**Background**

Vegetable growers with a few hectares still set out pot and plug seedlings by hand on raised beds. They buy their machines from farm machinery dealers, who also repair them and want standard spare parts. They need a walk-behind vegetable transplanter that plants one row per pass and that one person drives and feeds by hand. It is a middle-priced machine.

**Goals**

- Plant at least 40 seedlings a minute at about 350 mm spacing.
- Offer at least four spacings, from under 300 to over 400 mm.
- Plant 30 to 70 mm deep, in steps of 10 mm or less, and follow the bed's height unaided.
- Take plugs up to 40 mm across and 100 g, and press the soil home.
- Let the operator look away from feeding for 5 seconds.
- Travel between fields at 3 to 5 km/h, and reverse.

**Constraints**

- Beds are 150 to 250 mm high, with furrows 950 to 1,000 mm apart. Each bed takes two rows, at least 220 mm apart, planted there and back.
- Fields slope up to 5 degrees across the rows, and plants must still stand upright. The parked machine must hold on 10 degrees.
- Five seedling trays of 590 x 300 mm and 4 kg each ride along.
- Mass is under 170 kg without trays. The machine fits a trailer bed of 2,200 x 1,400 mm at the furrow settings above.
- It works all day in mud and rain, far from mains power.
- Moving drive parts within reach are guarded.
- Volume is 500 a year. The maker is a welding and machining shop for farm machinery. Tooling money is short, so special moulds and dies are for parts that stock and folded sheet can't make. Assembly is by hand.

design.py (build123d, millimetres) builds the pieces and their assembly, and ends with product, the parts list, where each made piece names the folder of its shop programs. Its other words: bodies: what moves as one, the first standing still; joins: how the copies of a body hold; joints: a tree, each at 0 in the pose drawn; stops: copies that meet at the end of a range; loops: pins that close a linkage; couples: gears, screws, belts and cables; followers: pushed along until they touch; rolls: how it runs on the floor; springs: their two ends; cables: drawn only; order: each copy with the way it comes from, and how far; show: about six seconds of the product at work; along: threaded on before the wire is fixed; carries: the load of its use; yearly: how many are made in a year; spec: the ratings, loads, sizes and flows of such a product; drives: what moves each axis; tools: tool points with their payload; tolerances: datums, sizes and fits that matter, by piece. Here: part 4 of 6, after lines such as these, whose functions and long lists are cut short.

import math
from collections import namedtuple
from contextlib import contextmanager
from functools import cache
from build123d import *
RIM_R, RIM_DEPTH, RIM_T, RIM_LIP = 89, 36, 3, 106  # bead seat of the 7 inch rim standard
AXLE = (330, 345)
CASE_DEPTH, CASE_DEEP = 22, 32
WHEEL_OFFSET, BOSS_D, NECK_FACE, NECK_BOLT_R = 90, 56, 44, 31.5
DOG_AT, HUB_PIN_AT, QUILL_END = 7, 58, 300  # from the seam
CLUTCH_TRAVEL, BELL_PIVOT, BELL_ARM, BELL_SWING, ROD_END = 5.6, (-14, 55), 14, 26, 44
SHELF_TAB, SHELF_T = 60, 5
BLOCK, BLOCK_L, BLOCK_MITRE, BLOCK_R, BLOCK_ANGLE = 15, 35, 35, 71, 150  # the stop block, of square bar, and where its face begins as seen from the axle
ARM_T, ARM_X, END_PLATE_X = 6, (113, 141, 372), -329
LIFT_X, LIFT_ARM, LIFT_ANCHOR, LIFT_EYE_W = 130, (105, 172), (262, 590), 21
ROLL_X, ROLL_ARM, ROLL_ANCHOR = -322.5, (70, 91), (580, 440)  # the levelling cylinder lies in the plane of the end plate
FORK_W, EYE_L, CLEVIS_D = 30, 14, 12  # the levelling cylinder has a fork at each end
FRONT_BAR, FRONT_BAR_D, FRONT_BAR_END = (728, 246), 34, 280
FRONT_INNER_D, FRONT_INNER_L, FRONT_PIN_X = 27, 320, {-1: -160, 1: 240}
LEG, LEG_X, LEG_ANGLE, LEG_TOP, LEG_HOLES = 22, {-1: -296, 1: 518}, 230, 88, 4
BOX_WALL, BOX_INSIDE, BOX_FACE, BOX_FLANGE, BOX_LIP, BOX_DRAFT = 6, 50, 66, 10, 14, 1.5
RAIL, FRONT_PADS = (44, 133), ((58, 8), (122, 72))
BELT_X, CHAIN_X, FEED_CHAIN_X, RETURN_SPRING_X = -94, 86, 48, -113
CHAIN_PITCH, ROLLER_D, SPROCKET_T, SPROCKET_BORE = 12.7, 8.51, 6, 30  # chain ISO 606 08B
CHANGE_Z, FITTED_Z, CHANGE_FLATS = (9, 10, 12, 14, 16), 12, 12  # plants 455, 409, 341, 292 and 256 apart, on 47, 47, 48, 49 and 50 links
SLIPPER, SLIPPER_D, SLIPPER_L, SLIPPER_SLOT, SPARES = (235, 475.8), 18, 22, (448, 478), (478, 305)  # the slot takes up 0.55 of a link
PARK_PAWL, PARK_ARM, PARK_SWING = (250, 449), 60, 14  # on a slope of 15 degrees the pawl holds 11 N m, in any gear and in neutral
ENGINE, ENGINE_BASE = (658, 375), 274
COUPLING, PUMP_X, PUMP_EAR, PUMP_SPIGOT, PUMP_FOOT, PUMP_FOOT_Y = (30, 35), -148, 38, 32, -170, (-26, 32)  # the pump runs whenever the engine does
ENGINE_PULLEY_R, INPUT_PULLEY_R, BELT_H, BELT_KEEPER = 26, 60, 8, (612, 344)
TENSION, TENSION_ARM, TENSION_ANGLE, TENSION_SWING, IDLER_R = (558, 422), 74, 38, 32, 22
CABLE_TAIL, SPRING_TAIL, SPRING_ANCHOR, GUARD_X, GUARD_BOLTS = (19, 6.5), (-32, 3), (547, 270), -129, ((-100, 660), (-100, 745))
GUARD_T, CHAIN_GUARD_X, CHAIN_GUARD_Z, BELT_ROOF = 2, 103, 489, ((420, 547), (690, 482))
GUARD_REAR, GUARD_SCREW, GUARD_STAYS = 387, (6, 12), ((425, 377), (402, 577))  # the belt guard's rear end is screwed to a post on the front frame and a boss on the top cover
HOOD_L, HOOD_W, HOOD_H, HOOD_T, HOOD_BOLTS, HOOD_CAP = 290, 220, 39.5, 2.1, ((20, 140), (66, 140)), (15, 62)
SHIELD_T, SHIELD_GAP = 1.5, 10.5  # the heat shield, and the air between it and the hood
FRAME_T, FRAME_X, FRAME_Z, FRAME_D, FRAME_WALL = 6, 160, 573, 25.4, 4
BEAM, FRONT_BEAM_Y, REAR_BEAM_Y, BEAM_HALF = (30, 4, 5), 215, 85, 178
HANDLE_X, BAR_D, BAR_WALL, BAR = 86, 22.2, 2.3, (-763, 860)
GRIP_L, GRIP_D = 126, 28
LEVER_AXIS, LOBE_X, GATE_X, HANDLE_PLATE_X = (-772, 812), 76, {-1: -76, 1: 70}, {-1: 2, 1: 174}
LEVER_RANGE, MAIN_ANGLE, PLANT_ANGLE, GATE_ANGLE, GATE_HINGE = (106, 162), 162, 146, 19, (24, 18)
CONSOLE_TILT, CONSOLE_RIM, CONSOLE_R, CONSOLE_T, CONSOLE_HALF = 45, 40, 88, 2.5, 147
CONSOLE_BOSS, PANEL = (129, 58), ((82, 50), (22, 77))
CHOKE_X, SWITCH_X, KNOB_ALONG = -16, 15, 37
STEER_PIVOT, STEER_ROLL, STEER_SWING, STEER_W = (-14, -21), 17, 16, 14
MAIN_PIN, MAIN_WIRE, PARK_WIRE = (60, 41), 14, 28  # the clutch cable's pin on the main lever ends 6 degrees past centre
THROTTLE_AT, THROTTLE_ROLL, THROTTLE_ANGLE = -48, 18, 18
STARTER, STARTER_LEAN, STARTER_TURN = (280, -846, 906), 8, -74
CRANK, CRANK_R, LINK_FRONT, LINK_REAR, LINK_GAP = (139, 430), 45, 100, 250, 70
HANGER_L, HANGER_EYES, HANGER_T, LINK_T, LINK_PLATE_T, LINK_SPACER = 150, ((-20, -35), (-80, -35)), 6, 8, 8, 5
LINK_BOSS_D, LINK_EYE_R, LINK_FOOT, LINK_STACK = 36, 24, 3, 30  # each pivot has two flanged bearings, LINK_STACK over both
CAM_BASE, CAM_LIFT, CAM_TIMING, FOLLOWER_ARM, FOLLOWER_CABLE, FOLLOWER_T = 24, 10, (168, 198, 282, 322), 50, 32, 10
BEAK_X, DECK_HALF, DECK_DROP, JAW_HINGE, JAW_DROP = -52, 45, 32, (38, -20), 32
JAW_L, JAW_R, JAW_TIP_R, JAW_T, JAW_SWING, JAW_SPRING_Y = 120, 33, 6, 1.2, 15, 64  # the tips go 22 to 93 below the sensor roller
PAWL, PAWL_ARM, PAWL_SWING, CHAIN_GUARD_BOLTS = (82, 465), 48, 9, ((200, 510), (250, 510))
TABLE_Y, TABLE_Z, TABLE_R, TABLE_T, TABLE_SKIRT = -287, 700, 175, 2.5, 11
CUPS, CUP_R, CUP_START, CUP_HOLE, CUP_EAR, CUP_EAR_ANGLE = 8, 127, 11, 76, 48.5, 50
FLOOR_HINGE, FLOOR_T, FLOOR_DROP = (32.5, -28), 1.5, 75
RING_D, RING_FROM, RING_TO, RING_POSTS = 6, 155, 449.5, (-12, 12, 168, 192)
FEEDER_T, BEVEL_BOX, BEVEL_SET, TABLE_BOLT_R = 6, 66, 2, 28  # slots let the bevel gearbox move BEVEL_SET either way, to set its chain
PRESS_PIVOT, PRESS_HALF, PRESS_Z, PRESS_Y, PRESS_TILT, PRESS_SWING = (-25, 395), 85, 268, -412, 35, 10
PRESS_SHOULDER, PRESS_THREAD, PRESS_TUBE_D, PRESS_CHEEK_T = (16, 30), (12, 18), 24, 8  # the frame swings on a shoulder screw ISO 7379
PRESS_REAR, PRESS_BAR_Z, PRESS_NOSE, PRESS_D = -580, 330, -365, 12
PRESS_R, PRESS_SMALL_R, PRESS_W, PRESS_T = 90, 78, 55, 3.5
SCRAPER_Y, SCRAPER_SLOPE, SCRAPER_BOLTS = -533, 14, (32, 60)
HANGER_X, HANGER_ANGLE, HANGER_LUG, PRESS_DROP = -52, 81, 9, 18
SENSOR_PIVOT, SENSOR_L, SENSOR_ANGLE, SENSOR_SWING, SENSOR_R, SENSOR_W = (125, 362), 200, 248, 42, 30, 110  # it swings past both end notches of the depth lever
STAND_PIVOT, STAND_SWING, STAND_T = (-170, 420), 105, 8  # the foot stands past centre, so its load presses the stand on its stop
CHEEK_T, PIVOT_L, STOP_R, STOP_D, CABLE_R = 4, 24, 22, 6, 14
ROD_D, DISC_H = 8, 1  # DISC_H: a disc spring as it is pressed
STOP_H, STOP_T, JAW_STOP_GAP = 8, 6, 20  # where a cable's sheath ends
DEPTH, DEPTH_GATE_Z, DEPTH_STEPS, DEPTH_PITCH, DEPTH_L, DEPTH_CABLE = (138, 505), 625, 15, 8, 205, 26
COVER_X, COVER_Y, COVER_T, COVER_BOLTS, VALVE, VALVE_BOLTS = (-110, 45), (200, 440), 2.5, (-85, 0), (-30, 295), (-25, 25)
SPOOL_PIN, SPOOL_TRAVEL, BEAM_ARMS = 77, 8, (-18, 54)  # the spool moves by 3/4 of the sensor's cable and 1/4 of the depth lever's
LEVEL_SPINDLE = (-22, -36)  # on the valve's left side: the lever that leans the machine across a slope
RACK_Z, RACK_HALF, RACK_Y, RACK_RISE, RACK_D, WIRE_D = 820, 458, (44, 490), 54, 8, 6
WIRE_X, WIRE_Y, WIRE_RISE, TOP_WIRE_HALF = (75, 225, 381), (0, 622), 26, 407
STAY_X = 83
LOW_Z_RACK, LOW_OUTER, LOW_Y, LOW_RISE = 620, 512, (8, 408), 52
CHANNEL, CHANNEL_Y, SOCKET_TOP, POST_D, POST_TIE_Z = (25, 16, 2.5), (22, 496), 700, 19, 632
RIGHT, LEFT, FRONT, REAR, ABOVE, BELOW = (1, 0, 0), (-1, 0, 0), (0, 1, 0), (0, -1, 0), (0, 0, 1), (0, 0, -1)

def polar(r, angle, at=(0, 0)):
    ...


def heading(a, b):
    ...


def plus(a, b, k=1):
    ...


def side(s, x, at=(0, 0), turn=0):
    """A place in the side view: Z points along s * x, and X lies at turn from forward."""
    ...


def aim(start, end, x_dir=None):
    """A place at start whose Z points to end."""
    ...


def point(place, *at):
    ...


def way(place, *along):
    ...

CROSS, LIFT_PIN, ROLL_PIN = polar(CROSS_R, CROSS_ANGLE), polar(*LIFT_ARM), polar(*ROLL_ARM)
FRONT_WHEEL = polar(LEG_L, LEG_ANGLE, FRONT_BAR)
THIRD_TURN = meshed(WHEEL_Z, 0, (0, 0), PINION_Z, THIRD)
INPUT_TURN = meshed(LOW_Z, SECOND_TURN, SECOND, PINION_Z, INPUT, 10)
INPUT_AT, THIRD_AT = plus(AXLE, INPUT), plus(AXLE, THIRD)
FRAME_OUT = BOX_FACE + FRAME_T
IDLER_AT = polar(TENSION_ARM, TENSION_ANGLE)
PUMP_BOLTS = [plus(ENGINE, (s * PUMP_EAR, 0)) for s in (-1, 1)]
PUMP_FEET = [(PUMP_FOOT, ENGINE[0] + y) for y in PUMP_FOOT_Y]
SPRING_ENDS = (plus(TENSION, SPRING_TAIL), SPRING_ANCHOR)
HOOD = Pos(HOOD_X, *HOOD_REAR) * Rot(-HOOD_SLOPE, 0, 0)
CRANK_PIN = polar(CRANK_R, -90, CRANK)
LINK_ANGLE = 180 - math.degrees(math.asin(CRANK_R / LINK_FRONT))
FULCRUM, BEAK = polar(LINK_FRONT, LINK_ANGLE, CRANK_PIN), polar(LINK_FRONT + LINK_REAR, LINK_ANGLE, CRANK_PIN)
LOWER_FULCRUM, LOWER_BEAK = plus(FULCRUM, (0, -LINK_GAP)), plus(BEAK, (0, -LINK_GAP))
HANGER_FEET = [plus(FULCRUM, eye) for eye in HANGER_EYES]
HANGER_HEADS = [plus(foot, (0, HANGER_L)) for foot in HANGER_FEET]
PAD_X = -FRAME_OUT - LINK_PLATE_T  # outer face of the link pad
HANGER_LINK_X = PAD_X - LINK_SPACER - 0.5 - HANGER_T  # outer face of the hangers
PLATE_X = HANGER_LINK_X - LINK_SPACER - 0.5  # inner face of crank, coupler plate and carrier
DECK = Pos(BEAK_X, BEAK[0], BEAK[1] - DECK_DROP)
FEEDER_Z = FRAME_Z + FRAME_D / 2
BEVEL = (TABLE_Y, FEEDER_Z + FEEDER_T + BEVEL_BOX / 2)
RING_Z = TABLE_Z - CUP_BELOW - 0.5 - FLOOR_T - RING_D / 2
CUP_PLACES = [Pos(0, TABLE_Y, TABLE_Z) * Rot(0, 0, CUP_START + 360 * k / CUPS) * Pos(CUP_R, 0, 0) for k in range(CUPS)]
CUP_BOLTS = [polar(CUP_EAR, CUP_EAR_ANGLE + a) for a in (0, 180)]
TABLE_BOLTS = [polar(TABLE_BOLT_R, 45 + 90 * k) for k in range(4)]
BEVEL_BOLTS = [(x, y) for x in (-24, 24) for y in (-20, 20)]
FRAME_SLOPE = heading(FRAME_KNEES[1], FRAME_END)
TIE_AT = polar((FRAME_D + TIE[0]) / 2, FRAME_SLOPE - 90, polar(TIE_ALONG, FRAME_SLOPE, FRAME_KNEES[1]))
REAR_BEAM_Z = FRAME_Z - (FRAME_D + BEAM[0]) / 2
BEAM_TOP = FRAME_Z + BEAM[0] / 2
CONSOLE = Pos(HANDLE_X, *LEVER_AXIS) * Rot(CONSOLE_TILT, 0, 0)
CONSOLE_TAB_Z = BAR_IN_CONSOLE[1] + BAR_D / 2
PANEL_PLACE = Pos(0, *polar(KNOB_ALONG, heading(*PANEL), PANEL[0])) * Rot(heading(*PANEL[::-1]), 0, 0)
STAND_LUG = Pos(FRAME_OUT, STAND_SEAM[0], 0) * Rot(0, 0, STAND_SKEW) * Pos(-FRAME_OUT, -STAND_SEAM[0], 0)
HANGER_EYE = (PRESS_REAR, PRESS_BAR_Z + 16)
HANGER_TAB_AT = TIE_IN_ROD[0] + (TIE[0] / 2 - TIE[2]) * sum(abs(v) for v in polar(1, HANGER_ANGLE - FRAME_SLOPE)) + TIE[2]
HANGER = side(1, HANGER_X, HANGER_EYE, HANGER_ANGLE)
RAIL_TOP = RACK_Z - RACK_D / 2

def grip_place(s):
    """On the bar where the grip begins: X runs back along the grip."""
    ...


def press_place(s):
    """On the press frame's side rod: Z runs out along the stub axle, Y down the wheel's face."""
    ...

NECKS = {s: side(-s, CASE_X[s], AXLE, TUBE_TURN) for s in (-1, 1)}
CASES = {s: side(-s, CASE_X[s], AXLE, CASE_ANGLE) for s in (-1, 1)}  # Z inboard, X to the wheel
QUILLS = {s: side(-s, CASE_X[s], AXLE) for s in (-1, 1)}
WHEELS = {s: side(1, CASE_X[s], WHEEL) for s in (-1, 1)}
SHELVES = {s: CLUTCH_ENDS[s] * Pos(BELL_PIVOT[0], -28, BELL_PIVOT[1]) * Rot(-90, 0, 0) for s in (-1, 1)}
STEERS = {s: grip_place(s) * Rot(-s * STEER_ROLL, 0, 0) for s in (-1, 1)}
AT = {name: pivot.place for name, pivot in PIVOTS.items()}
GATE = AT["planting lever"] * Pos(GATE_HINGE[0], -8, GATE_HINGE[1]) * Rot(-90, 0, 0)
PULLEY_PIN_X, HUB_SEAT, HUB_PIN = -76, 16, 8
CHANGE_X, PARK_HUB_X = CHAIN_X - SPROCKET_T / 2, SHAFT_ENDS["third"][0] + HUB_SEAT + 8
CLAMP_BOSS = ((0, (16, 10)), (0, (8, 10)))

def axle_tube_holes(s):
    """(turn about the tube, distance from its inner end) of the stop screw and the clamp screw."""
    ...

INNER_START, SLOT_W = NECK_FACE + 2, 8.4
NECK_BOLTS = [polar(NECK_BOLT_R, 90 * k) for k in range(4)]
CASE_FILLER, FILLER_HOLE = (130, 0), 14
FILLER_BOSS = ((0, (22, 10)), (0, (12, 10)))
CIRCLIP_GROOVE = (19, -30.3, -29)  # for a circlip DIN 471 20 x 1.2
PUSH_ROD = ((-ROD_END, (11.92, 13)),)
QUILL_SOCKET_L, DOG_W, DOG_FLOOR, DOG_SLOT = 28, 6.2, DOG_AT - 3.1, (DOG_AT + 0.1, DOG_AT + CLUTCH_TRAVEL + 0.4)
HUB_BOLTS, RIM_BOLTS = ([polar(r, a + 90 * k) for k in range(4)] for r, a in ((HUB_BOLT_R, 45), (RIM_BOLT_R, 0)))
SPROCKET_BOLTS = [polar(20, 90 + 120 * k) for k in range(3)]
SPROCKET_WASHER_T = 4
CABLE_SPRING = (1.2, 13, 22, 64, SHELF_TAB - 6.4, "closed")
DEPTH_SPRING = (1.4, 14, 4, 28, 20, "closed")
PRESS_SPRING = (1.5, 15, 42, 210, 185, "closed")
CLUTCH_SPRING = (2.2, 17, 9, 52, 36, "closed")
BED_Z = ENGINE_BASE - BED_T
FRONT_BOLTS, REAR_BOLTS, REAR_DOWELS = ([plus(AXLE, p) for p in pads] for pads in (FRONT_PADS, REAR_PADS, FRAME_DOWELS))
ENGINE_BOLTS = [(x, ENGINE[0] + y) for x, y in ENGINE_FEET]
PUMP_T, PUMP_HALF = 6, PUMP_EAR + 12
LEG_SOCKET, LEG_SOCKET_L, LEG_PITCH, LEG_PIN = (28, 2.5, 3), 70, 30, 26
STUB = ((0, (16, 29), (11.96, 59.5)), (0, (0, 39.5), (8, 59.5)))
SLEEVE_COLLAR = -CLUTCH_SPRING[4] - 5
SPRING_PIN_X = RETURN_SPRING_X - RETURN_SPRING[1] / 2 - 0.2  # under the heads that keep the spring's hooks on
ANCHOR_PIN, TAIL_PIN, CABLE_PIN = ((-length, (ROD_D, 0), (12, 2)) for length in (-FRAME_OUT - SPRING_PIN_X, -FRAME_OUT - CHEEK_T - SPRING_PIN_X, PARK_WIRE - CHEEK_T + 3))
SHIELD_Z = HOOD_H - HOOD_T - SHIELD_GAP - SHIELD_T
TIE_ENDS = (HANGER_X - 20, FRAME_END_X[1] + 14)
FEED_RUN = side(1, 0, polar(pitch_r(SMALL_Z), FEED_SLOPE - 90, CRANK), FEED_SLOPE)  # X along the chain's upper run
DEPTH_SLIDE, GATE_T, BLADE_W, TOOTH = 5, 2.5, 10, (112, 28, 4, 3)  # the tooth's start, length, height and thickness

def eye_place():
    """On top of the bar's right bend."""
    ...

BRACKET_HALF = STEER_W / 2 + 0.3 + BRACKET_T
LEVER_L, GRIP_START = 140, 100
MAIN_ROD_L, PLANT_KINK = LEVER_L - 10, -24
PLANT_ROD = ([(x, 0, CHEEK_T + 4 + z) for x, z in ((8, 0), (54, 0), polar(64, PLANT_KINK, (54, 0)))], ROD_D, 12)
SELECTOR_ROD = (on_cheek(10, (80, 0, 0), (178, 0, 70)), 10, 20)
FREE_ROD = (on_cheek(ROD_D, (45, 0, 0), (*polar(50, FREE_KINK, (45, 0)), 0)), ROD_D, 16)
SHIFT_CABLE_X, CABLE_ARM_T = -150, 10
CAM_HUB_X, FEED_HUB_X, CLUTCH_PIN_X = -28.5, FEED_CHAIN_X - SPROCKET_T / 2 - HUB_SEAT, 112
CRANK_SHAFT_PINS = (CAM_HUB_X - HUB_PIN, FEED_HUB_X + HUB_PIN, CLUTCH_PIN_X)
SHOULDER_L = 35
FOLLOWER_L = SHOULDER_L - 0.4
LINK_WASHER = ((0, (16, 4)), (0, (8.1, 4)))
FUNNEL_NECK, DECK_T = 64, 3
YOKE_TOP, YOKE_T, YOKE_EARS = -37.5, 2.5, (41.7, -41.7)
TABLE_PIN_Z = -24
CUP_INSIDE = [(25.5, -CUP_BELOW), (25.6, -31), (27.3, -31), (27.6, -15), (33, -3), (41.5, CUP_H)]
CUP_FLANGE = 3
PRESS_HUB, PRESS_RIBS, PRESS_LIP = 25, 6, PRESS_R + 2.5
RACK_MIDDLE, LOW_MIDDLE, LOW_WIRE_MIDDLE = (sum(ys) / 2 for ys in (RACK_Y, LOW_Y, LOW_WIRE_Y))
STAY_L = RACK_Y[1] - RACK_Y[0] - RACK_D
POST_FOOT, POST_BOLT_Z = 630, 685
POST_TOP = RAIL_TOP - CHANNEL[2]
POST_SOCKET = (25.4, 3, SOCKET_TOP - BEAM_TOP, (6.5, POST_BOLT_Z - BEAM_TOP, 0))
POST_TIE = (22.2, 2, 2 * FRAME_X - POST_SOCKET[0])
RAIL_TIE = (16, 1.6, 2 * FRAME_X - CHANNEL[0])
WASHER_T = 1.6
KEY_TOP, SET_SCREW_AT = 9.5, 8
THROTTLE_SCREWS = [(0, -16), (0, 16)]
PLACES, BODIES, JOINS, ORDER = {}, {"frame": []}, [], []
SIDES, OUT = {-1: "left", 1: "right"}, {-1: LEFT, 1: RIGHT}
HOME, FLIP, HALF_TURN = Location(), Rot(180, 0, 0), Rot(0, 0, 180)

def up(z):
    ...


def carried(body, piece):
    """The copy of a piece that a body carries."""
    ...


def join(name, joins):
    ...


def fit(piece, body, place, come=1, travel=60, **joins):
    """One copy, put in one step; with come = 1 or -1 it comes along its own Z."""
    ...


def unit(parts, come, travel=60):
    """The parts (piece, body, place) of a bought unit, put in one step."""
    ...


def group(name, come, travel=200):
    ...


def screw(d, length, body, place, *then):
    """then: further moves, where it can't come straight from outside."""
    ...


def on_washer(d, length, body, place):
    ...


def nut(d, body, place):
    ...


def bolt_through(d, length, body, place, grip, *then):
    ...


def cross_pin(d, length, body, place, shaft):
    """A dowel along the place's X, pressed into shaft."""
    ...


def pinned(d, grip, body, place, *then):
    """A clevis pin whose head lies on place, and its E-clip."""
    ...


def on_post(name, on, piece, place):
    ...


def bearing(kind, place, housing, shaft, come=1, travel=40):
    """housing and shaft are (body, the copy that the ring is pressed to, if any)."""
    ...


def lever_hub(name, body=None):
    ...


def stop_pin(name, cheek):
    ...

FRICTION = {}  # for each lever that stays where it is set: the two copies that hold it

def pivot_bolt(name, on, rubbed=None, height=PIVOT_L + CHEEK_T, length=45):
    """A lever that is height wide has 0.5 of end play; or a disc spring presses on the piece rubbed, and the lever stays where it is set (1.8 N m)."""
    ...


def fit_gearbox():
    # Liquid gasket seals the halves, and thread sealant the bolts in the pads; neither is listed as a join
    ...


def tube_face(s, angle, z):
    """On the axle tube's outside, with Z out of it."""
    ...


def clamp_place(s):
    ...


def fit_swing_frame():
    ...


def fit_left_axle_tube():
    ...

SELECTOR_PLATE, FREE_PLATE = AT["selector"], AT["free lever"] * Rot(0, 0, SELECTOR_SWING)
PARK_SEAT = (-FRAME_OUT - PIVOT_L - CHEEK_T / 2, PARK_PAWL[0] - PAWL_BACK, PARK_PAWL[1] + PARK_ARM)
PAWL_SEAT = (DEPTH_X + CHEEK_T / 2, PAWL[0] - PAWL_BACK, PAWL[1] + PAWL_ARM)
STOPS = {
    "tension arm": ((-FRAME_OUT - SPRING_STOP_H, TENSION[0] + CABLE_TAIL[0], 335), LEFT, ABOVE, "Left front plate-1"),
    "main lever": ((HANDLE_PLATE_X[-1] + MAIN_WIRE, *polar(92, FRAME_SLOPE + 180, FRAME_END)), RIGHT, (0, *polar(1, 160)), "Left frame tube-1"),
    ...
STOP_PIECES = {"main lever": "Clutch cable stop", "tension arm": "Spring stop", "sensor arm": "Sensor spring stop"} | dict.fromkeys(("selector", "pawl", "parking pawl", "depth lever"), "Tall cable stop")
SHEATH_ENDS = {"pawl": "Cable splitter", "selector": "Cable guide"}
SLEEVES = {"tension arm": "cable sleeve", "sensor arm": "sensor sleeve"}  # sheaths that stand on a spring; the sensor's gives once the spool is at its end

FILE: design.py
def stop_place(name):
    """On the stop's face that the sheath comes to; Z points to the lever."""
    hole, normal, toward, _ = STOPS[name]
    return aim(hole, plus(hole, toward), Vector(normal).cross(Vector(toward))) * up(-STOP_T / 2)


def weld_cable_stop(name):
    _, normal, _, carrier = STOPS[name]
    fit(STOP_PIECES.get(name, "Cable stop"), "frame", stop_place(name), normal, 12, weld=carrier)


def fit_sleeve(name, come):
    body, place = SLEEVES[name], stop_place(name)
    with group(body, come):
        fit("Cable sleeve", body, place)
        fit("Clutch spring", body, place * up(-CLUTCH_SPRING[4]))
        fit("Cable adjuster", body, place * up(SLEEVE_COLLAR) * FLIP, 1, 7)
    fit("E-clip 8", body, place * up(STOP_T), way(place, -1, 0, 0), 18)


def fit_frame():
    with group("main frame", ABOVE, 300):
        rear = fit("Rear beam", "frame", side(1, -BEAM_HALF, (REAR_BEAM_Y, REAR_BEAM_Z)))
        plates = [fit(f"{SIDES[s].capitalize()} side plate", "frame", side(1, x), BELOW, weld=rear) for s, x in ((-1, -FRAME_OUT), (1, BOX_FACE))]
        front = fit("Front beam", "frame", side(1, -BEAM_HALF, (FRONT_BEAM_Y, FRAME_Z)), ABOVE, weld=plates)
        fit("Stand lug", "frame", STAND_LUG * side(1, BOX_FACE), REAR, weld=plates[1])
        fit("Stop block", "frame", side(-1, -FRAME_OUT, AXLE, BLOCK_ANGLE) * Pos(BLOCK_R, 0), weld=plates[0])
        fit("Link pad", "frame", side(1, PAD_X), REAR, 150, weld=[plates[0], rear])
        bosses = [fit("Crank boss", "frame", place, weld=plate) for place, plate in zip(CRANK_BOSSES, plates)]
        for x in ARM_X[:2]:
            fit("Cylinder lug", "frame", side(1, x, (FRONT_BEAM_Y + BEAM[0] / 2, FRAME_Z)), FRONT, weld=front)
        tubes = [fit(f"{SIDES[s].capitalize()} frame tube", "frame", HOME, ABOVE, weld=[front, rear]) for s in (-1, 1)]
        fit("Depth gate", "frame", HOME, ABOVE, 100, weld=[front, rear])
        sockets = [fit("Post socket", "frame", Pos(s * FRAME_X, FRONT_BEAM_Y, BEAM_TOP), weld=front) for s in (-1, 1)]
        fit("Post tie", "frame", side(1, -POST_TIE[2] / 2, (FRONT_BEAM_Y, POST_TIE_Z)), ABOVE, 100, weld=sockets)
        fit("Lever plate", "frame", SELECTOR_PLATE * up(-CHEEK_T), weld=tubes[0])
        feeder = fit("Feeder plate", "frame", Pos(0, TABLE_Y, FEEDER_Z), weld=tubes)
        fit("Feed guard", "frame", Pos(0, TABLE_Y, FEEDER_Z + FEEDER_T), weld=feeder)
        fit("Feed cover", "frame", FEED_RUN, LEFT, 30, weld=plates[1])
        posts = [fit("Ring post", "frame", Pos(*polar(CUP_R, a, (0, TABLE_Y)), FEEDER_Z + FEEDER_T), weld=feeder) for a in RING_POSTS]
        fit("Floor ring", "frame", Pos(0, TABLE_Y, RING_Z), weld=posts)
        tie = fit("Handle tie", "frame", side(1, TIE_ENDS[0], TIE_AT, FRAME_SLOPE), ABOVE, weld=tubes)
        fit("Hanger tab", "frame", HANGER_TAB, weld=tie)
        fit("Lever plate", "frame", FREE_PLATE * up(-CHEEK_T), RIGHT, 30, weld=tie)
        cheeks = [fit("Handle plate", "frame", side(1, HANDLE_PLATE_X[s] + (s - 1) * CHEEK_T / 2, LEVER_AXIS), OUT[-s], weld=tube) for s, tube in zip((-1, 1), tubes)]
        bar = fit("Handlebar", "frame", Pos(HANDLE_X, 0, 0), ABOVE, weld=cheeks)
        for s in (-1, 1):
            fit("Console tab", "frame", CONSOLE * Pos(s * CONSOLE_BOSS[0], 0, CONSOLE_TAB_Z), weld=bar)
            fit("Steering bracket", "frame", STEERS[s], -1, weld=bar)
        fit("Rope eye", "frame", eye_place(), weld=bar)
        fit("Cable arm", "frame", side(1, SHIFT_CABLE_X, (FRONT_BEAM_Y + BEAM[0] / 2, FRAME_Z)), FRONT, weld=front)
        for name in list(STOPS)[1:]:
            weld_cable_stop(name)
        for name in (name for name in STOPS if name not in SLEEVES):
            fit(SHEATH_ENDS.get(name, "Cable adjuster"), "frame", stop_place(name) * FLIP, 1, 7)
        fit_sleeve("sensor arm", [way(stop_place("sensor arm"), 0, 0, -15), (40, 0, 0), (0, 0, -200)])
        fit("Cable adjuster", "frame", stop_place("main lever") * Pos(0, PARK_WIRE - MAIN_WIRE, 0) * FLIP, 1, 7)
        fit("Cable guide", "frame", side(-1, SHIFT_CABLE_X, plus(AXLE, RAIL)), 1, 7)
    for s in (-1, 1):
        for p in REAR_BOLTS:
            screw(8, 20, "frame", side(s, s * FRAME_OUT, p))
        for p in REAR_DOWELS:
            fit("Pin 10x16", "frame", side(s, s * (FRAME_OUT - 16), p), 1, 22, press=f"{SIDES[s].capitalize()} gearbox half-1")
    return bosses


CRANK_BOSSES = (side(-1, -BOX_FACE, CRANK), side(1, BOX_FACE - 10, CRANK))
HANGER_TAB = HANGER * Location(Plane((HANGER_TAB_AT, 0, 0), x_dir=(0, 0, 1), z_dir=(1, 0, 0)))


def leg_place(s):
    """At the middle of the leg's socket: Z runs down the leg, X outboard."""
    return aim((LEG_X[s], *FRONT_BAR), (LEG_X[s], *FRONT_WHEEL), OUT[s])


def fit_wheel_on_stub(body, parts, stub):
    """parts are (piece, distance from the stub's root)."""
    unit([(piece, body, stub * up(z)) for piece, z in parts], way(stub, 0, 0, 1), 70)


def cap_stub(on, stub):
    on_washer(8, 16, on, stub * up(STUB[0][-1][1]))


def cap_sprocket(length, body, place):
    fit("Sprocket washer", body, place, 1, 15)
    screw(6, length, body, place * up(SPROCKET_WASHER_T))


def fit_front_frame():
    with group("front frame", FRONT):
        tube = fit("Front tube", "frame", side(1, -FRONT_BAR_END, FRONT_BAR))
        plates = [fit(f"{SIDES[s].capitalize()} front plate", "frame", side(1, x), OUT[s], 240, weld=tube) for s, x in ((-1, -FRAME_OUT), (1, BOX_FACE))]
        fit("Engine bed", "frame", up(BED_Z), weld=plates)
        weld_cable_stop("tension arm")
        for p in (SPRING_ANCHOR, BELT_KEEPER):
            fit("Anchor pin", "frame", side(-1, SPRING_PIN_X, p), weld=plates[0])
        fit("Guard post", "frame", side(-1, -FRAME_OUT, GUARD_STAYS[0]), weld=plates[0])
    fit_sleeve("tension arm", BELOW)
    for k, teeth in enumerate(spares := [teeth for teeth in CHANGE_Z[::-1] if teeth != FITTED_Z]):
        fit(f"Change sprocket {teeth}", "frame", side(1, FRAME_OUT + k * SPROCKET_T, SPARES), 1, 20)
    cap_sprocket(35, "frame", side(1, FRAME_OUT + len(spares) * SPROCKET_T, SPARES))
    for s in (-1, 1):
        for p in FRONT_BOLTS:
            screw(8, 20, "frame", side(s, s * FRAME_OUT, p))
    for s in (-1, 1):
        leg, stub = leg_place(s), side(s, LEG_X[s] + s * LEG / 2, FRONT_WHEEL)
        with group(f"{SIDES[s]} slider", OUT[s], FRONT_INNER_L + 10):
            slider = fit("Front slider", "frame", side(-s, LEG_X[s] - s * LEG_SOCKET[0] / 2, FRONT_BAR))
            fit("Leg socket", "frame", leg * up(-LEG_SOCKET_L / 2), OUT[s], weld=slider)
        bolt_through(8, 45, "frame", Pos(FRONT_PIN_X[s], FRONT_BAR[0] + FRONT_BAR_D / 2, FRONT_BAR[1]) * Rot(-90, 0, 0), FRONT_BAR_D)
        with group(f"{SIDES[s]} leg", way(leg, 0, 0, 1), LEG_TOP + LEG_SOCKET_L):
            bar = fit("Front leg", "frame", leg * up(-LEG_TOP))
            fit("Stub axle", "frame", stub, weld=bar)
        bolt_through(8, 40, "frame", leg * Pos(LEG_SOCKET[0] / 2, 0, LEG_PIN) * Rot(0, 90, 0), LEG_SOCKET[0])
        fit_wheel_on_stub(f"{SIDES[s]} front wheel", [("Front wheel", STUB_MIDDLE), ("Front tyre", STUB_MIDDLE)], stub)
        cap_stub("frame", stub)


STUB_MIDDLE = (STUB[0][1][1] + STUB[0][2][1]) / 2


def fit_engine():
    base, shaft = Pos(0, ENGINE[0], ENGINE_BASE), side(1, 0, ENGINE)
    with group("tension arm", LEFT):
        arm = fit("Tension arm", "tension arm", side(1, -FRAME_OUT - CHEEK_T, TENSION))
        fit("Pivot tube", "tension arm", AT["tension arm"] * up(CHEEK_T), weld=arm)
        fit("Tail pin", "tension arm", side(-1, SPRING_PIN_X, SPRING_ENDS[0]), weld=arm)
        idler = side(-1, -FRAME_OUT - CHEEK_T, plus(TENSION, IDLER_AT))
        unit([("Idler sleeve", "tension arm", idler), ("Idler wheel", "idler wheel", idler * up(10))], LEFT)
        bolt_through(8, 40, "tension arm", idler * up(26), 26 + CHEEK_T)
    pivot_bolt("tension arm", "frame")
    unit([("Engine", "frame", base), ("Fuel tank", "frame", base), ("Fuel cap", "frame", HOOD * Pos(*HOOD_CAP, HOOD_H - 6)), ("Engine shaft", "engine shaft", shaft)], ABOVE, 300)
    for x, y in ENGINE_BOLTS:
        on_washer(8, 20, "frame", Pos(x, y, BED_Z) * FLIP)
    fit("Engine pulley", "engine shaft", shaft * up(BELT_X), LEFT)
    fit("Coupling", "engine shaft", coupling := side(-1, BELT_X - 9, ENGINE))
    fit("Set screw M5x5", "engine shaft", coupling * Pos(KEY_TOP + 5, 0, SET_SCREW_AT) * Rot(0, 90, 0), 1, 12)
    fit("Input pulley", "input shaft", side(1, BELT_X, INPUT_AT, INPUT_TURN), [[-35, 0, 0], [0, 20, 35], [-80, 0, 0], [0, 0, 200]])
    cross_pin(5, 32, "input shaft", side(1, PULLEY_PIN_X, INPUT_AT, INPUT_TURN), "Input shaft-1")
    fit("Belt", "frame", side(1, BELT_X, ENGINE, heading(ENGINE, INPUT_AT)), "wound")
    fit("Return spring", "frame", aim(*((RETURN_SPRING_X, *p) for p in SPRING_ENDS)) * up(ROD_D / 2), (0, *polar(1, heading(*SPRING_ENDS) - 90)), 25)
    fit("Belt guard", "frame", HOME, LEFT)
    for p in GUARD_BOLTS:
        screw(6, 8, "frame", Pos(*p, ENGINE_BASE + GUARD_T))
    fit("Pump bracket", "frame", HOME, LEFT)
    for p in PUMP_FEET:
        on_washer(8, 16, "frame", Pos(*p, ENGINE_BASE + PUMP_T))
    unit([("Pump", "frame", side(-1, PUMP_X, ENGINE)), ("Pump shaft", "engine shaft", side(-1, PUMP_X, ENGINE))], LEFT)
    for p in PUMP_BOLTS:
        screw(8, 16, "frame", side(-1, PUMP_X - 8, p))
    fit("Heat shield", "frame", HOOD * up(SHIELD_Z))
    for p in HOOD_BOLTS:
        fit("Hood spacer", "frame", HOOD * Pos(*p, SHIELD_Z + SHIELD_T))
    fit("Hood", "frame", HOOD)
    for p in HOOD_BOLTS:
        on_washer(6, 30, "frame", HOOD * Pos(*p, HOOD_H))


def fit_final_drive(s):
    name = SIDES[s]
    case, quill, wheel, dog = (f"{name} {word}" for word in ("track", "quill", "wheel", "dog"))
    ends = {quill: QUILLS[s], wheel: WHEELS[s]}
    clutched = quill if s < 0 else wheel
    rims = WHEELS[s] * up(WHEEL_OFFSET)
    with group(f"{name} final drive", OUT[s], 320):
        with group(f"{name} inner shell", ABOVE):
            inner = fit("Inner shell", case, CASES[s])
            neck = fit("Case neck", case, NECKS[s], weld=inner)
            boss = fit("Bearing boss", case, WHEELS[s] * (up(18) if s < 0 else FLIP * up(12)), weld=inner)
            if s > 0:
                fit("Clutch shelf", case, SHELVES[s], OUT[-s], weld=inner)
        for (body, place), size in zip(ends.items(), ("Small", "Large")):
            with group(f"{body} sprocket", OUT[s]):
                free = f"{name} sprocket" if body == clutched else body
                hub = fit("Dog hub", free, place)
                fit(f"{size} sprocket", free, place * up(-SPROCKET_T / 2), -1, weld=hub)
        fit("Wheel chain", case, CASES[s], "wound")
        with group(f"{name} outer shell", OUT[s]):
            outer = fit("Outer shell", case, CASES[s] * FLIP, weld=inner)
            top = fit("Bearing boss", case, QUILLS[s] * FLIP * up(12), weld=outer)
            low = fit("Bearing boss", case, WHEELS[s] * (FLIP * up(12) if s < 0 else up(18)), weld=outer)
            filler = CASES[s] * FLIP * Pos(*CASE_FILLER, CASE_DEPTH)
            fit("Filler boss", case, filler, weld=outer)
            if s < 0:
                fit("Clutch shelf", case, SHELVES[s], OUT[s], weld=outer)
        fit("Drain plug", case, filler * up(FILLER_BOSS[0][1][1]), 1, 17)
        for (body, place), (big, small) in zip(ends.items(), ((neck, top), (boss, low) if s < 0 else (low, boss))):
            with group(f"{body} shaft", way(place, 0, 0, 1), 90):
                shaft = fit("Clutch shaft" if body == clutched else "Plain shaft", body, place)
                race, _ = bearing("6005", place * up(21), (case, None), (body, shaft), -1, 70)
                if body == clutched:
                    fit("Dog spring", body, place * up(PUSH_ROD[0][1][1]), -1, 80)
                    rod_name = fit("Push rod", dog, place, -1, 70)
                cross_pin(6, 36, dog if body == clutched else body, place * up(DOG_AT), rod_name if body == clutched else shaft)
            join(race, {"press": big})
            fit("Oil seal 30x47", case, place * up(35), 1, 70, press=big)
            bearing("6204", place * FLIP * up(15), (case, small), (body, shaft))
            fit("Circlip", body, place * FLIP * up(-CIRCLIP_GROOVE[2]), 1, 20, snap=shaft)
            cover = fit("Seal cover" if body == clutched else "End cap", case, mouth := place * FLIP * up(33), press=small)
            if body == clutched:
                fit("Rod seal", case, mouth * up(0.5), press=cover)
        with group(f"{name} quill", OUT[-s], 70):
            tube = fit("Quill tube", quill, QUILLS[s] * up(NECK_FACE + QUILL_SOCKET_L))
            fit("Quill socket", quill, QUILLS[s] * up(NECK_FACE), -1, weld=tube)
            fit("Quill socket", quill, QUILLS[s] * up(QUILL_END - QUILL_SOCKET_L), weld=tube)
        cross_pin(6, 24, quill, QUILLS[s] * up(HUB_PIN_AT) * Rot(0, 0, 90), [c for c in BODIES[quill] if " shaft" in c])
        with group(f"{name} sliding tube", OUT[-s], 280):
            flange = fit("Case flange", case, NECKS[s] * up(NECK_FACE))
            fit("Sliding tube", case, NECKS[s] * up(INNER_START), weld=flange)
        for p in NECK_BOLTS:
            screw(6, 16, case, NECKS[s] * Pos(*p, NECK_FACE + ARM_T))
        on_post(f"{name} bell crank", case, "Bell crank", SHELVES[s] * up(PIVOT_L))
        fit("Cable spring", case, SHELVES[s] * Pos(SHELF_TAB - CABLE_SPRING[4], -BELL_ARM, PIVOT_L + CHEEK_T / 2) * Rot(0, 90, 0), way(SHELVES[s], 0, 0, 1))
        fit("Cable adjuster", case, SHELVES[s] * Pos(SHELF_TAB + SHELF_T, -BELL_ARM, PIVOT_L + CHEEK_T / 2) * Rot(0, 90, 0), 1, 12)
        fit("Wheel hub", wheel, WHEELS[s])
        cross_pin(6, 36, wheel, WHEELS[s] * up(HUB_PIN_AT) * Rot(0, 0, 90), [c for c in BODIES[wheel] if " shaft" in c])
        with group(f"{name} rear wheel", RIGHT, 20):
            tyre = fit("Rear tyre", wheel, rims)
            for half in (rims, rims * FLIP):
                fit("Rim half", wheel, half, press=tyre)  # it is the air in the tube that presses the tyre on the rim
            for p in RIM_BOLTS:
                bolt_through(8, 16, wheel, rims * Pos(*p, RIM_T), 2 * RIM_T)
        for p in HUB_BOLTS:
            screw(8, 16, wheel, rims * Pos(*p, RIM_T))
    on_washer(8, 16, "lift" if s > 0 else "level", tube_face(s, *axle_tube_holes(s)[0]) * up(CLAMP_BOSS[0][1][1]))
    fit("Clamp handle", f"{name} clamp", clamp_place(s), 1, 25)


CYLINDERS = {"lift": ("frame", LIFT_X, LIFT_ANCHOR, LIFT_PIN), "level": ("lift", ROLL_X, ROLL_ANCHOR, ROLL_PIN)}


def cylinder_ends(name):
    _, x, anchor, pin = CYLINDERS[name]
    return (x, *anchor), (x, *plus(AXLE, pin))

def fit_hydraulics():
    for name, come in (("lift", [[0, 60, 0], [0, 0, 40], [0, 25, 0], [0, 0, 250]]), ("level", ABOVE)):
        base, eye = cylinder_ends(name)
        unit([(f"{name.capitalize()} cylinder", f"{name} barrel", aim(base, eye, RIGHT)), (f"{name.capitalize()} piston rod", f"{name} rod", aim(eye, base, RIGHT))], come, 80)
    grip = ARM_X[1] + ARM_T - ARM_X[0]
    base, eye = cylinder_ends("lift")
    pinned(CLEVIS_D, grip, "frame", side(-1, ARM_X[0], base[1:], -90))
    pinned(CLEVIS_D, grip, "lift", side(-1, ARM_X[0], eye[1:]), (0, -30, -12), (0, 0, -250))
    for body, at in zip(("level barrel", "level rod"), cylinder_ends("level")):
        pinned(CLEVIS_D, FORK_W, body, side(-1, ROLL_X - FORK_W / 2, at[1:], -90))
    with group("valve", [[0, 0, 3], [0, 30, 0], [0, 0, 200]]):
        unit([("Valve", "frame", VALVE_PLACE), ("Valve spool", "valve spool", SPOOL), ("Level lever", "level lever", LEVEL_LEVER)], BELOW)
        fit("Summing beam", "summing beam", SUMMING_BEAM)
        bolt_through(5, 16, "valve spool", SUMMING_BEAM * up(CHEEK_T + 0.2), 2 * CHEEK_T + 0.2)
        with group("top cover", ABOVE):
            cover = fit("Top cover", "frame", up(BEAM_TOP))
            fit("Guard boss", "frame", side(-1, COVER_X[0], GUARD_STAYS[1]), weld=cover)
        for y in VALVE_BOLTS:
            screw(6, 12, "frame", VALVE_PLACE * Pos(0, y, COVER_T))
    for x, further in zip(COVER_BOLTS, ([(0, 0, -120), (-120, 0, 0)], [(0, -30, 0), (0, 0, 200)])):
        screw(6, 40, "frame", Pos(x, FRONT_BEAM_Y, BEAM_TOP - BEAM[0]) * FLIP, *further)
        fit("Lock nut M6", "frame", Pos(x, FRONT_BEAM_Y, BEAM_TOP + COVER_T), 1, 20)
    for p in GUARD_STAYS:
        fit("Guard screw", "frame", side(-1, GUARD_X, p), 1, GUARD_SCREW[1] + 5)


VALVE_PLACE = Pos(*VALVE, BEAM_TOP)
SPOOL = VALVE_PLACE * Pos(0, 22, -40) * Rot(90, 0, 0)
SUMMING_BEAM = Pos(point(SPOOL, 0, 0, SPOOL_PIN))
LEVEL_LEVER = VALVE_PLACE * side(-1, -30, LEVEL_SPINDLE, 90)


def welded_on_hub(piece, hub, body, place, come, travel=60, turn=0):
    """A sprocket or the cam on a hub that is pinned to its shaft."""
    with group(f"{piece.lower()} on {body}", come, travel):
        boss = fit(hub, body, place)
        fit(piece, body, place * (up(HUB_SEAT) if piece != "Cam" else up(HUB_SEAT + SPROCKET_T) * FLIP), way(place, 0, 0, 1), weld=boss)


def fit_link(piece, body, place, pivots):
    """Each of pivots is (body, place on its plate): there a boss is welded into the link, and gets two bearings on a sleeve."""
    name = fit(piece, body, place)
    stacks = [(on, at * up(LINK_FOOT)) for on, at in pivots]
    bosses = [fit("Link boss", body, stack, weld=name) for _, stack in stacks]
    for (on, stack), boss in zip(stacks, bosses):
        bearing("F6001", stack, (body, boss), (on, None), -1)
        fit("Link sleeve", on, stack, -1, 40)
        fit("Bearing spacer", on, stack, 1, 40)
        bearing("F6001", stack * up(LINK_STACK) * FLIP, (body, boss), (on, None), -1)


def close_pivots(pivots):
    # All screws of the linkage go in with thread locker, which isn't listed as a join
    for on, place in pivots:
        fit("Link washer", on, top := place * up(LINK_FOOT + LINK_STACK), 1, 15)
        fit("Cap screw M8x45", on, top * up(LINK_WASHER[0][1][1]), 1, 50)


def fit_planting_drive(bosses):
    shaft = side(1, 0, CRANK)
    cam_hub, feed_hub = side(-1, CAM_HUB_X, CRANK), side(1, FEED_HUB_X, CRANK)
    # The right bearing is the back stop: it goes in so that it runs free anticlockwise, seen from the right
    _, (_, back_stop) = (bearing(kind, place * up(3), ("frame", boss), ("crank", None)) for kind, place, boss in zip(("6204", "CSK20"), CRANK_BOSSES, bosses))
    welded_on_hub("Cam", "Large hub", "crank", cam_hub, [[15, 0, 0], [0, 0, 300]])
    welded_on_hub("Small sprocket", "Large hub", "crank", feed_hub, BELOW, 110)
    with group("cam follower", [[0, 0, 2], [40, 0, 0], [0, -10, 10], [0, 0, 200]]):
        arm = fit("Follower arm", "cam follower", AT["cam follower"] * up(0.2))
        tube = fit("Follower tube", "cam follower", AT["cam follower"] * up(0.2), weld=arm)
        for end in (up(0.2), up(0.2 + FOLLOWER_L) * FLIP):
            fit("Idler bush", "cam follower", AT["cam follower"] * end, -1, 20, press=tube)
        roller = AT["cam follower"] * Pos(-FOLLOWER_ARM, 0, FOLLOWER_T + 0.2)
        fit("Link spacer", "cam follower", roller)
        bearing("608", roller * up(LINK_SPACER), ("cam roller", None), ("cam follower", None))
        fit("Cap screw M8x20", "cam follower", roller * up(LINK_SPACER + 7), 1, 25)
    fit("Shoulder screw", "frame", AT["cam follower"] * up(SHOULDER_L), 1, SHOULDER_L + 18)
    with group("crank shaft", LEFT, 230):
        name = fit("Crank shaft", "crank", shaft, press=back_stop)
        fit("Crank", "crank", side(1, PLATE_X - LINK_PLATE_T, CRANK, -90), LEFT, weld=name)
    for x in CRANK_SHAFT_PINS[:2]:
        cross_pin(5, 32, "crank", shaft * up(x), name)
    with group("planting clutch", RIGHT):
        fit("Planting clutch", "crank", shaft)
        fit("Crank sprocket", "crank", shaft * up(CHAIN_X - SPROCKET_T / 2), LEFT)
        for p in SPROCKET_BOLTS:
            screw(5, 16, "crank", shaft * Pos(*p, CHAIN_X - SPROCKET_T / 2) * FLIP)
    cross_pin(5, 32, "crank", shaft * up(CLUTCH_PIN_X), name)
    fit(f"Change sprocket {FITTED_Z}", "third shaft", change := side(1, CHANGE_X, THIRD_AT, THIRD_TURN), 1, 15)
    cap_sprocket(16, "third shaft", change * up(SPROCKET_T))
    fit("Planting chain", "frame", side(1, CHAIN_X, THIRD_AT, heading(THIRD_AT, CRANK)), "wound")
    fit("Chain slipper", "frame", slipper := side(1, FRAME_OUT, SLIPPER), 1, 30)
    bolt_through(8, 40, "frame", slipper * up(SLIPPER_L), SLIPPER_L + FRAME_T)
    with group("pawl", RIGHT):
        tube = fit("Pivot tube", "pawl", AT["pawl"])
        fit("Pawl", "pawl", AT["pawl"] * up(PIVOT_L), weld=tube)
    pivot_bolt("pawl", "frame")
    fit("Cable spring", "frame", aim(PAWL_SEAT, plus(PAWL_SEAT, REAR)), RIGHT, 30)
    fit("Chain guard", "frame", HOME, RIGHT)
    for p in CHAIN_GUARD_BOLTS:
        screw(6, 8, "frame", side(1, FRAME_OUT + GUARD_T, p))


def fit_parking_brake():
    hub = side(-1, PARK_HUB_X, THIRD_AT, THIRD_TURN)
    with group("parking wheel", LEFT, 30):
        boss = fit("Small hub", "third shaft", hub)
        fit("Parking wheel", "third shaft", side(-1, PARK_HUB_X - HUB_SEAT, THIRD_AT), weld=boss)
    cross_pin(5, 32, "third shaft", hub * up(HUB_PIN), "Third shaft-1")
    on_post("parking pawl", "frame", "Parking pawl", side(1, -FRAME_OUT - PIVOT_L - CHEEK_T, PARK_PAWL))
    fit("Cable spring", "frame", aim(PARK_SEAT, plus(PARK_SEAT, REAR)), LEFT, 30)


JAWS = {"front jaw": DECK, "rear jaw": DECK * HALF_TURN}


def fit_beak():
    with group("beak deck", ABOVE):
        deck = fit("Beak deck", "carrier", DECK)
        fit("Carrier plate", "carrier", side(1, PLATE_X - LINK_PLATE_T, BEAK), LEFT, weld=deck)
        for place in JAWS.values():
            fit("Spring seat", "carrier", place * Pos(0, JAW_SPRING_Y, -DECK_T) * FLIP, press=deck)
    with group("jaws", BELOW, 70):
        for body, place in JAWS.items():
            with group(body, way(place, 0, 1, 0)):
                yoke = fit("Jaw yoke", body, place)
                fit("Jaw", body, place * up(-JAW_DROP), way(place, 0, -1, 0), weld=yoke)
                fit("Spring seat", body, place * Pos(0, JAW_SPRING_Y, YOKE_TOP), press=yoke)
                for s in (-1, 1):
                    fit("Jaw bush", body, place * side(-s, s * YOKE_EARS[0], JAW_HINGE), -1, 15, press=yoke)
                fit("Jaw spring", body, place * Pos(0, JAW_SPRING_Y, YOKE_TOP))
    for place in (DECK * Pos(DECK_HALF, s * JAW_HINGE[0], JAW_HINGE[1]) * Rot(0, 90, 0) for s in (1, -1)):
        pinned(6, 2 * DECK_HALF, "carrier", place)
    fit("Funnel", "carrier", DECK, snap=deck)


def fit_linkage():
    heads = [("frame", side(-1, PAD_X, head)) for head in HANGER_HEADS]
    with group("hangers", [[-25, 0, 0], [0, 0, -40], [-200, 0, 0]]):
        fit("Coupler plate", "coupler", side(1, PLATE_X - LINK_PLATE_T, FULCRUM))
        for body, head, at in zip(("front hanger", "rear hanger"), heads, HANGER_FEET):
            foot = "coupler", side(1, PLATE_X, at)
            with group(body, RIGHT):
                fit_link("Hanger link", body, side(1, HANGER_LINK_X, at, 90), [foot, head])
            close_pivots([foot])
    close_pivots(heads)
    with group("beak", REAR, 100):
        fit_beak()
    for body, start, eyes in (("main link", CRANK_PIN, (("crank", CRANK_PIN), ("coupler", FULCRUM), ("carrier", BEAK))), ("lower link", LOWER_FULCRUM, (("coupler", LOWER_FULCRUM), ("carrier", LOWER_BEAK)))):
        pivots = [(on, side(-1, PLATE_X - LINK_PLATE_T, at)) for on, at in eyes]
        with group(body, [[-4, 0, 0], [0, 0, -10], [-200, 0, 0]]):
            fit_link(body.capitalize(), body, side(-1, PLATE_X - LINK_PLATE_T - LINK_SPACER - 0.5, start, LINK_ANGLE), pivots)
        close_pivots(pivots)


def fit_turntable():
    box, table, feed = Pos(0, *BEVEL), Pos(0, TABLE_Y, TABLE_Z) * Rot(0, 0, CUP_START), side(1, 0, BEVEL)
    with group("bevel gearbox", ABOVE, 120):
        _, shaft, spindle = unit([("Bevel gearbox", "frame", box), ("Bevel input", "feed shaft", feed), ("Bevel output", "table", box * Rot(0, 0, CUP_START))], ABOVE)
        fit("Table hub", "table", table)
        cross_pin(5, 32, "table", table * up(TABLE_PIN_Z), spindle)
        hub = side(-1, FEED_CHAIN_X + SPROCKET_T / 2 + HUB_SEAT, BEVEL)
        welded_on_hub("Large sprocket", "Small hub", "feed shaft", hub, RIGHT)
        cross_pin(5, 32, "feed shaft", hub * up(HUB_PIN), shaft)
    for x, y in BEVEL_BOLTS:
        on_washer(6, 16, "frame", Pos(x, TABLE_Y + y, FEEDER_Z) * FLIP)
    fit("Feed chain", "frame", side(1, FEED_CHAIN_X, CRANK, heading(CRANK, BEVEL)), "wound")
    with group("turntable", ABOVE):
        fit("Turntable", "table", table)
        for k, place in enumerate(CUP_PLACES, 1):
            with group(f"cup {k}", ABOVE):
                cup = fit("Cup", "table", place)
                fit("Cup floor", f"floor {k}", place, -1)
                cross_pin(3, 20, "table", place * Pos(0, *FLOOR_HINGE), cup)
            for p in CUP_BOLTS:
                fit("Pan screw M5x12", "table", place * Pos(*p, CUP_FLANGE), 1, 70)
                nut(5, "table", place * Pos(*p, -TABLE_T) * FLIP)
    fit("Centre plate", "table", table, 1, 100)
    for p in TABLE_BOLTS:
        screw(6, 12, "table", table * Pos(*p, 2))
    for k, place in enumerate(CUP_PLACES, 1):
        fit("Cup sleeve", "table", place * up(CUP_INSIDE[2][1]), 1, 110, rests=f"Cup-{k}")


def scraper_place(s):
    """On the press frame's side rod: X runs out along the tab."""
    out = Vector(s * math.cos(math.radians(SCRAPER_SLOPE)), 0, -math.sin(math.radians(SCRAPER_SLOPE)))
    return Location(Plane((BEAK_X + s * PRESS_HALF, SCRAPER_Y, PRESS_Z), x_dir=out, z_dir=out.cross(Vector(FRONT))))


def fit_press_wheels():
    with group("press frame", [way(HANGER, -50, 0, 0), (0, 0, -60)]):
        cheek = fit("Press cheek", "press arm", AT["press arm"])
        tube = fit("Press tube", "press arm", AT["press arm"], weld=cheek)
        frame = fit("Press frame", "press arm", HOME, LEFT, weld=[cheek, tube])
        fit("Hanger lug", "press arm", side(1, HANGER_X + HANGER_LUG, HANGER_EYE), ABOVE, weld=frame)
        for s in (-1, 1):
            plate = fit("Stub plate", "press arm", press_place(s) * Pos(0, PRESS_D / 2, -3), weld=frame)
            fit("Stub axle", "press arm", PRESS_STUBS[s], weld=plate)
            fit("Scraper tab", "press arm", scraper_place(s) * up(-1.5), OUT[s], weld=frame)
        for s in (-1, 1):
            fit("Press wheel", f"{SIDES[s]} press wheel", PRESS_STUBS[s] * up(STUB_MIDDLE - (PRESS_HUB + PRESS_W) / 2))
            cap_stub("press arm", PRESS_STUBS[s])
            fit("Scraper blade", "press arm", scraper_place(s) * up(-1.5 - 3 * s), -s)
            for x in SCRAPER_BOLTS:
                bolt_through(6, 16, "press arm", scraper_place(s) * Rot(90 - 90 * s, 0, 0) * Pos(x, 0, 1.5), 6)
        with group("hanger rod", LEFT, 30):
            bar = fit("Hanger rod", "hanger rod", HANGER)
            fit("Rod collar", "hanger rod", HANGER_TAB * up(-PRESS_SPRING[4] - 3), 1, 200, weld=bar)
            fit("Press spring", "hanger rod", HANGER_TAB * up(-PRESS_SPRING[4]), 1, 200)
        nut(8, "hanger rod", HANGER * up(HANGER_LUG + CHEEK_T + 0.5))
    fit("Pin 6x14", "press arm", AT["press arm"] * Pos(-STOP_R, 0, -FRAME_T), -1, 20, press=cheek)
    # The shoulder is greased; its nut goes on with thread locker, which isn't listed as a join
    fit("Press pivot screw", "frame", AT["press arm"] * up(PRESS_SHOULDER[1]), 1, PRESS_SHOULDER[1] + PRESS_THREAD[1] + 5)
    fit("Nut M12", "frame", AT["press arm"] * up(-FRAME_T) * FLIP, 1, 25)
    nut(8, "hanger rod", HANGER_TAB * up(CHEEK_T))


PRESS_STUBS = {s: press_place(s) * Pos(0, PRESS_DROP, 3) for s in (-1, 1)}


def fit_sensor_and_stand():
    with group("sensor", RIGHT, 10):
        cheek = lever_hub("sensor arm")
        arm = fit("Sensor arm", "sensor arm", AT["sensor arm"], weld=cheek)
        fit("Roller collar", "sensor arm", SENSOR_ROLLER * up(SENSOR_W + 0.3), LEFT, SENSOR_W + 30, weld=arm)
        stop_pin("sensor arm", cheek)
        fit("Sensor roller", "sensor roller", SENSOR_ROLLER, LEFT, SENSOR_W + 30)
        nut(10, "sensor arm", SENSOR_ROLLER * up(-0.5) * FLIP)
    pivot_bolt("sensor arm", "frame")
    with group("stand", way(AT["stand"], 0, 0, 1)):
        cheek = fit("Stand cheek", "stand", AT["stand"])
        fit("Stand", "stand", AT["stand"], weld=cheek)
        fit("Pin 6x14", "stand", AT["stand"] * Pos(-STOP_R, 0, -FRAME_T), -1, 20, press=cheek)
    FRICTION["stand"] = [fit("Large disc spring", "frame", AT["stand"] * up(STAND_T), 1, 15), cheek]
    bolt_through(12, 35, "frame", AT["stand"] * up(STAND_T + WASHER_T), STAND_T + WASHER_T + FRAME_T)


SENSOR_ROLLER = side(1, BEAK_X - SENSOR_W / 2, polar(SENSOR_L, SENSOR_ANGLE, SENSOR_PIVOT))
ALONG_X = Rot(0, 90, 0)
LEVER_FOOT = GATE * Rot(0, 0, GATE_ANGLE)
STEER_HINGES = {s: STEERS[s] * Pos(STEER_PIVOT[0], 0, STEER_PIVOT[1]) * Rot(90, 0, 0) for s in (-1, 1)}
THROTTLE = grip_place(1) * Pos(THROTTLE_AT, 0, 0) * Rot(-THROTTLE_ROLL, 0, 0)
KNOBS = {name: CONSOLE * PANEL_PLACE * Pos(x, 0, 0) for name, x in (("choke", CHOKE_X), ("stop switch", SWITCH_X))}


def rod_end(place, line, depth):
    """Where a grip begins that is pushed depth over the end of a bent rod."""
    return place * aim(line[-1], plus(line[-1], plus(line[-1], line[-2], -1))) * up(-depth)


def fit_depth_lever():
    at, top = AT["depth lever"], PIVOT_L + CHEEK_T
    with group("depth lever", [[DEPTH_SLIDE, 0, 0], [0, 0, -110], [20, 0, 0], [0, 0, -250]]):
        tube = fit("Pivot tube", "depth lever", at)
        blade = fit("Depth lever", "depth lever", at * up(PIVOT_L), weld=tube)
        fit("Depth tooth", "depth lever", at * Pos(TOOTH[0], TOOTH[3] / 2, PIVOT_L - TOOTH[2]) * Rot(90, 0, 0), LEFT, weld=blade)
    fit("Depth knob", "depth lever", at * Pos(DEPTH_L - 30, 0, PIVOT_L + CHEEK_T / 2) * ALONG_X * Rot(0, 0, 90), press=blade)
    fit("Depth spring", "frame", at * up(top))
    fit("Washer M8", "frame", at * up(top + DEPTH_SPRING[4]), 1, 15)
    bolt_through(8, 65, "frame", at * up(top + DEPTH_SPRING[4] + WASHER_T), top + DEPTH_SPRING[4] + WASHER_T + FRAME_T)


def fit_controls():
    for name, piece, line, grip, depth in (("selector", "Selector rod", SELECTOR_ROD[0], "Selector knob", 62), ("free lever", "Free lever rod", FREE_ROD[0], "Free lever grip", 42)):
        with group(name, way(AT[name], 0, 0, 1), 40):
            cheek = lever_hub(name)
            bar = fit(piece, name, AT[name], weld=cheek)
            if name == "selector":
                fit("Selector arm", name, AT[name] * up(PIVOT_L - 0.5), weld=carried(name, "Pivot tube"))
            stop_pin(name, cheek)
            fit(grip, name, rod_end(AT[name], line, depth), 1, 70, press=bar)
        pivot_bolt(name, "frame", "Pivot tube")
    with group("planting lever", LEFT, 40):
        cheek = lever_hub("planting lever")
        fit("Gate yoke", "planting lever", GATE * up(-CHEEK_T), LEFT, weld=cheek)
        stop_pin("planting lever", cheek)
        with group("gate lever", way(GATE, 0, 0, 1)):
            foot = fit("Lever foot", "gate", LEVER_FOOT)
            planting_rod = fit("Planting rod", "gate", LEVER_FOOT, weld=foot)
        bolt_through(5, 16, "planting lever", GATE * up(CHEEK_T), 2 * CHEEK_T)
    pivot_bolt("planting lever", "frame", "Pivot tube")
    planting_grip = rod_end(LEVER_FOOT, PLANT_ROD[0], LEVER_L - GRIP_START)
    with group("console", way(planting_grip, 0, 0, 1), 120):
        fit("Console", "frame", CONSOLE)
        for name, place in KNOBS.items():
            unit([(name.capitalize(), "frame", place), (f"{name.capitalize()} knob", name, place * Rot(0, 0, 60 * (name != "choke")))], way(place, 0, 0, 1))
            fit("Thin nut M10", "frame", place * up(-CONSOLE_T) * FLIP, 1, 20)
    for s in (-1, 1):
        fit("Tapping screw", "frame", CONSOLE * Pos(s * CONSOLE_BOSS[0], CONSOLE_BOSS[1], CONSOLE_TAB_Z) * FLIP, 1, 20)
    with group("main lever", [way(AT["main lever"], -58, 0, 0), (0, 10, -30), (0, 0, -200)]):
        cheek = fit("Main cheek", "main lever", AT["main lever"])
        fit("Cable pin", "main lever", AT["main lever"] * Pos(*polar(*MAIN_PIN), CHEEK_T - CABLE_PIN[0]), weld=cheek)
        main_rod = fit("Main rod", "main lever", AT["main lever"] * Pos(LEVER_L - MAIN_ROD_L, 0, CHEEK_T + 4) * ALONG_X, RIGHT, weld=cheek)
    stop_pin("main lever", cheek)
    pivot_bolt("main lever", "frame", "Main cheek", CHEEK_T, 20)
    fit("Main grip", "main lever", AT["main lever"] * Pos(GRIP_START, 0, CHEEK_T + 4) * ALONG_X, press=main_rod)
    fit("Planting grip", "gate", planting_grip, press=planting_rod)

    unit([("Throttle", "frame", THROTTLE), ("Throttle lever", "throttle", THROTTLE * up(21) * Rot(0, 0, THROTTLE_ANGLE))], way(THROTTLE, 0, 0, 1))
    fit("Throttle strap", "frame", THROTTLE, -1, clamp="Handlebar-1")
    for p in THROTTLE_SCREWS:
        fit("Pan screw M5x12", "frame", THROTTLE * Pos(*p, -5) * FLIP, 1, 30)
    for s in (-1, 1):
        fit("Steering lever", f"{SIDES[s]} steering lever", STEER_HINGES[s] * up(-STEER_W / 2), way(STEERS[s], 0, 0, -1))
        bolt_through(6, 30, "frame", STEER_HINGES[s] * up(BRACKET_HALF), 2 * BRACKET_HALF)
        fit("Handle grip", "frame", grip_place(s) * ALONG_X, 1, GRIP_L + 10, press="Handlebar-1")
    fit("Starter grip", "starter grip", Pos(*STARTER) * Rot(0, STARTER_LEAN, 0) * Rot(0, 0, STARTER_TURN) * FLIP, REAR)


def fit_racks():
    with group("racks", ABOVE, 100):
        hoop = fit("Rack hoop", "frame", Pos(0, RACK_MIDDLE, RACK_Z))
        hoops = [hoop, fit("Rack hoop", "frame", Pos(0, RACK_MIDDLE, RACK_Z) * HALF_TURN, LEFT, weld=hoop)]
        lift = (RACK_D + WIRE_D) / 2
        wires = [fit("Tray wire", "frame", Pos(s * x, 0, RACK_Z + lift), weld=hoops[s < 0]) for s in (-1, 1) for x in WIRE_X]
        for y in WIRE_Y:
            fit("Top wire", "frame", Pos(0, y, RACK_Z + lift + WIRE_RISE), weld=wires)
        rails = [fit("Rack rail", "frame", Pos(s * FRAME_X, CHANNEL_Y[0], RAIL_TOP) * Rot(-90, 0, 0), BELOW, weld=hoops[s < 0]) for s in (-1, 1)]
        for s in (-1, 1):
            fit("Stay wire", "frame", Pos(s * STAY_X, RACK_MIDDLE - STAY_L / 2, RACK_Z) * Rot(-90, 0, 0), BELOW, weld=hoops[s < 0])
        tie_at = (FRONT_BEAM_Y, RAIL_TOP - CHANNEL[1] / 2)
        tie = fit("Rail tie", "frame", side(1, -RAIL_TIE[2] / 2, tie_at), BELOW, weld=rails)
        fit("Marker wire", "frame", up(tie_at[1]), BELOW, weld=tie)
        for s, rail in zip((-1, 1), rails):
            turn_round = Rot(0, 0, 90 - 90 * s)
            low = fit("Lower hoop", "frame", Pos(0, LOW_MIDDLE, LOW_Z_RACK) * turn_round, BELOW, weld=rail)
            fit("Lower wire", "frame", Pos(0, LOW_WIRE_MIDDLE, LOW_Z_RACK + lift) * turn_round, ABOVE, weld=low)
        for s in (-1, 1):
            foot = Pos(s * FRAME_X, FRONT_BEAM_Y, 0)
            with group(f"{SIDES[s]} post", BELOW):
                post = fit("Rack post", "frame", foot * up(POST_FOOT))
                fit("Post plug", "frame", foot * up(POST_TOP), weld=post)
            screw(6, 16, "frame", foot * up(RAIL_TOP))
    for s in (-1, 1):
        bolt_through(6, 35, "frame", side(s, s * (FRAME_X + POST_SOCKET[0] / 2), (FRONT_BEAM_Y, POST_BOLT_Z)), POST_SOCKET[0])


with group("gearbox", ABOVE):
    fit_gearbox()
fit_swing_frame()
crank_bosses = fit_frame()
fit_left_axle_tube()
fit_depth_lever()
fit_sensor_and_stand()
fit_planting_drive(crank_bosses)
fit_parking_brake()
fit_front_frame()
fit_engine()
fit_hydraulics()
fit_press_wheels()
fit_linkage()
fit_turntable()
fit_controls()
fit_final_drive(-1)
fit_final_drive(1)
fit_racks()


# ---------------------------------------------------------------- what the pieces are made of, and what is bought
WHITE, RED, BLACK, ZINC, OILED, BRIGHT = "#e9e7df paint", "#e8391c paint", "#17191c paint", "zinc steel", "blackened steel", "steel"
RUBBER, BLACK_PLASTIC = "black rubber", "black plastic"
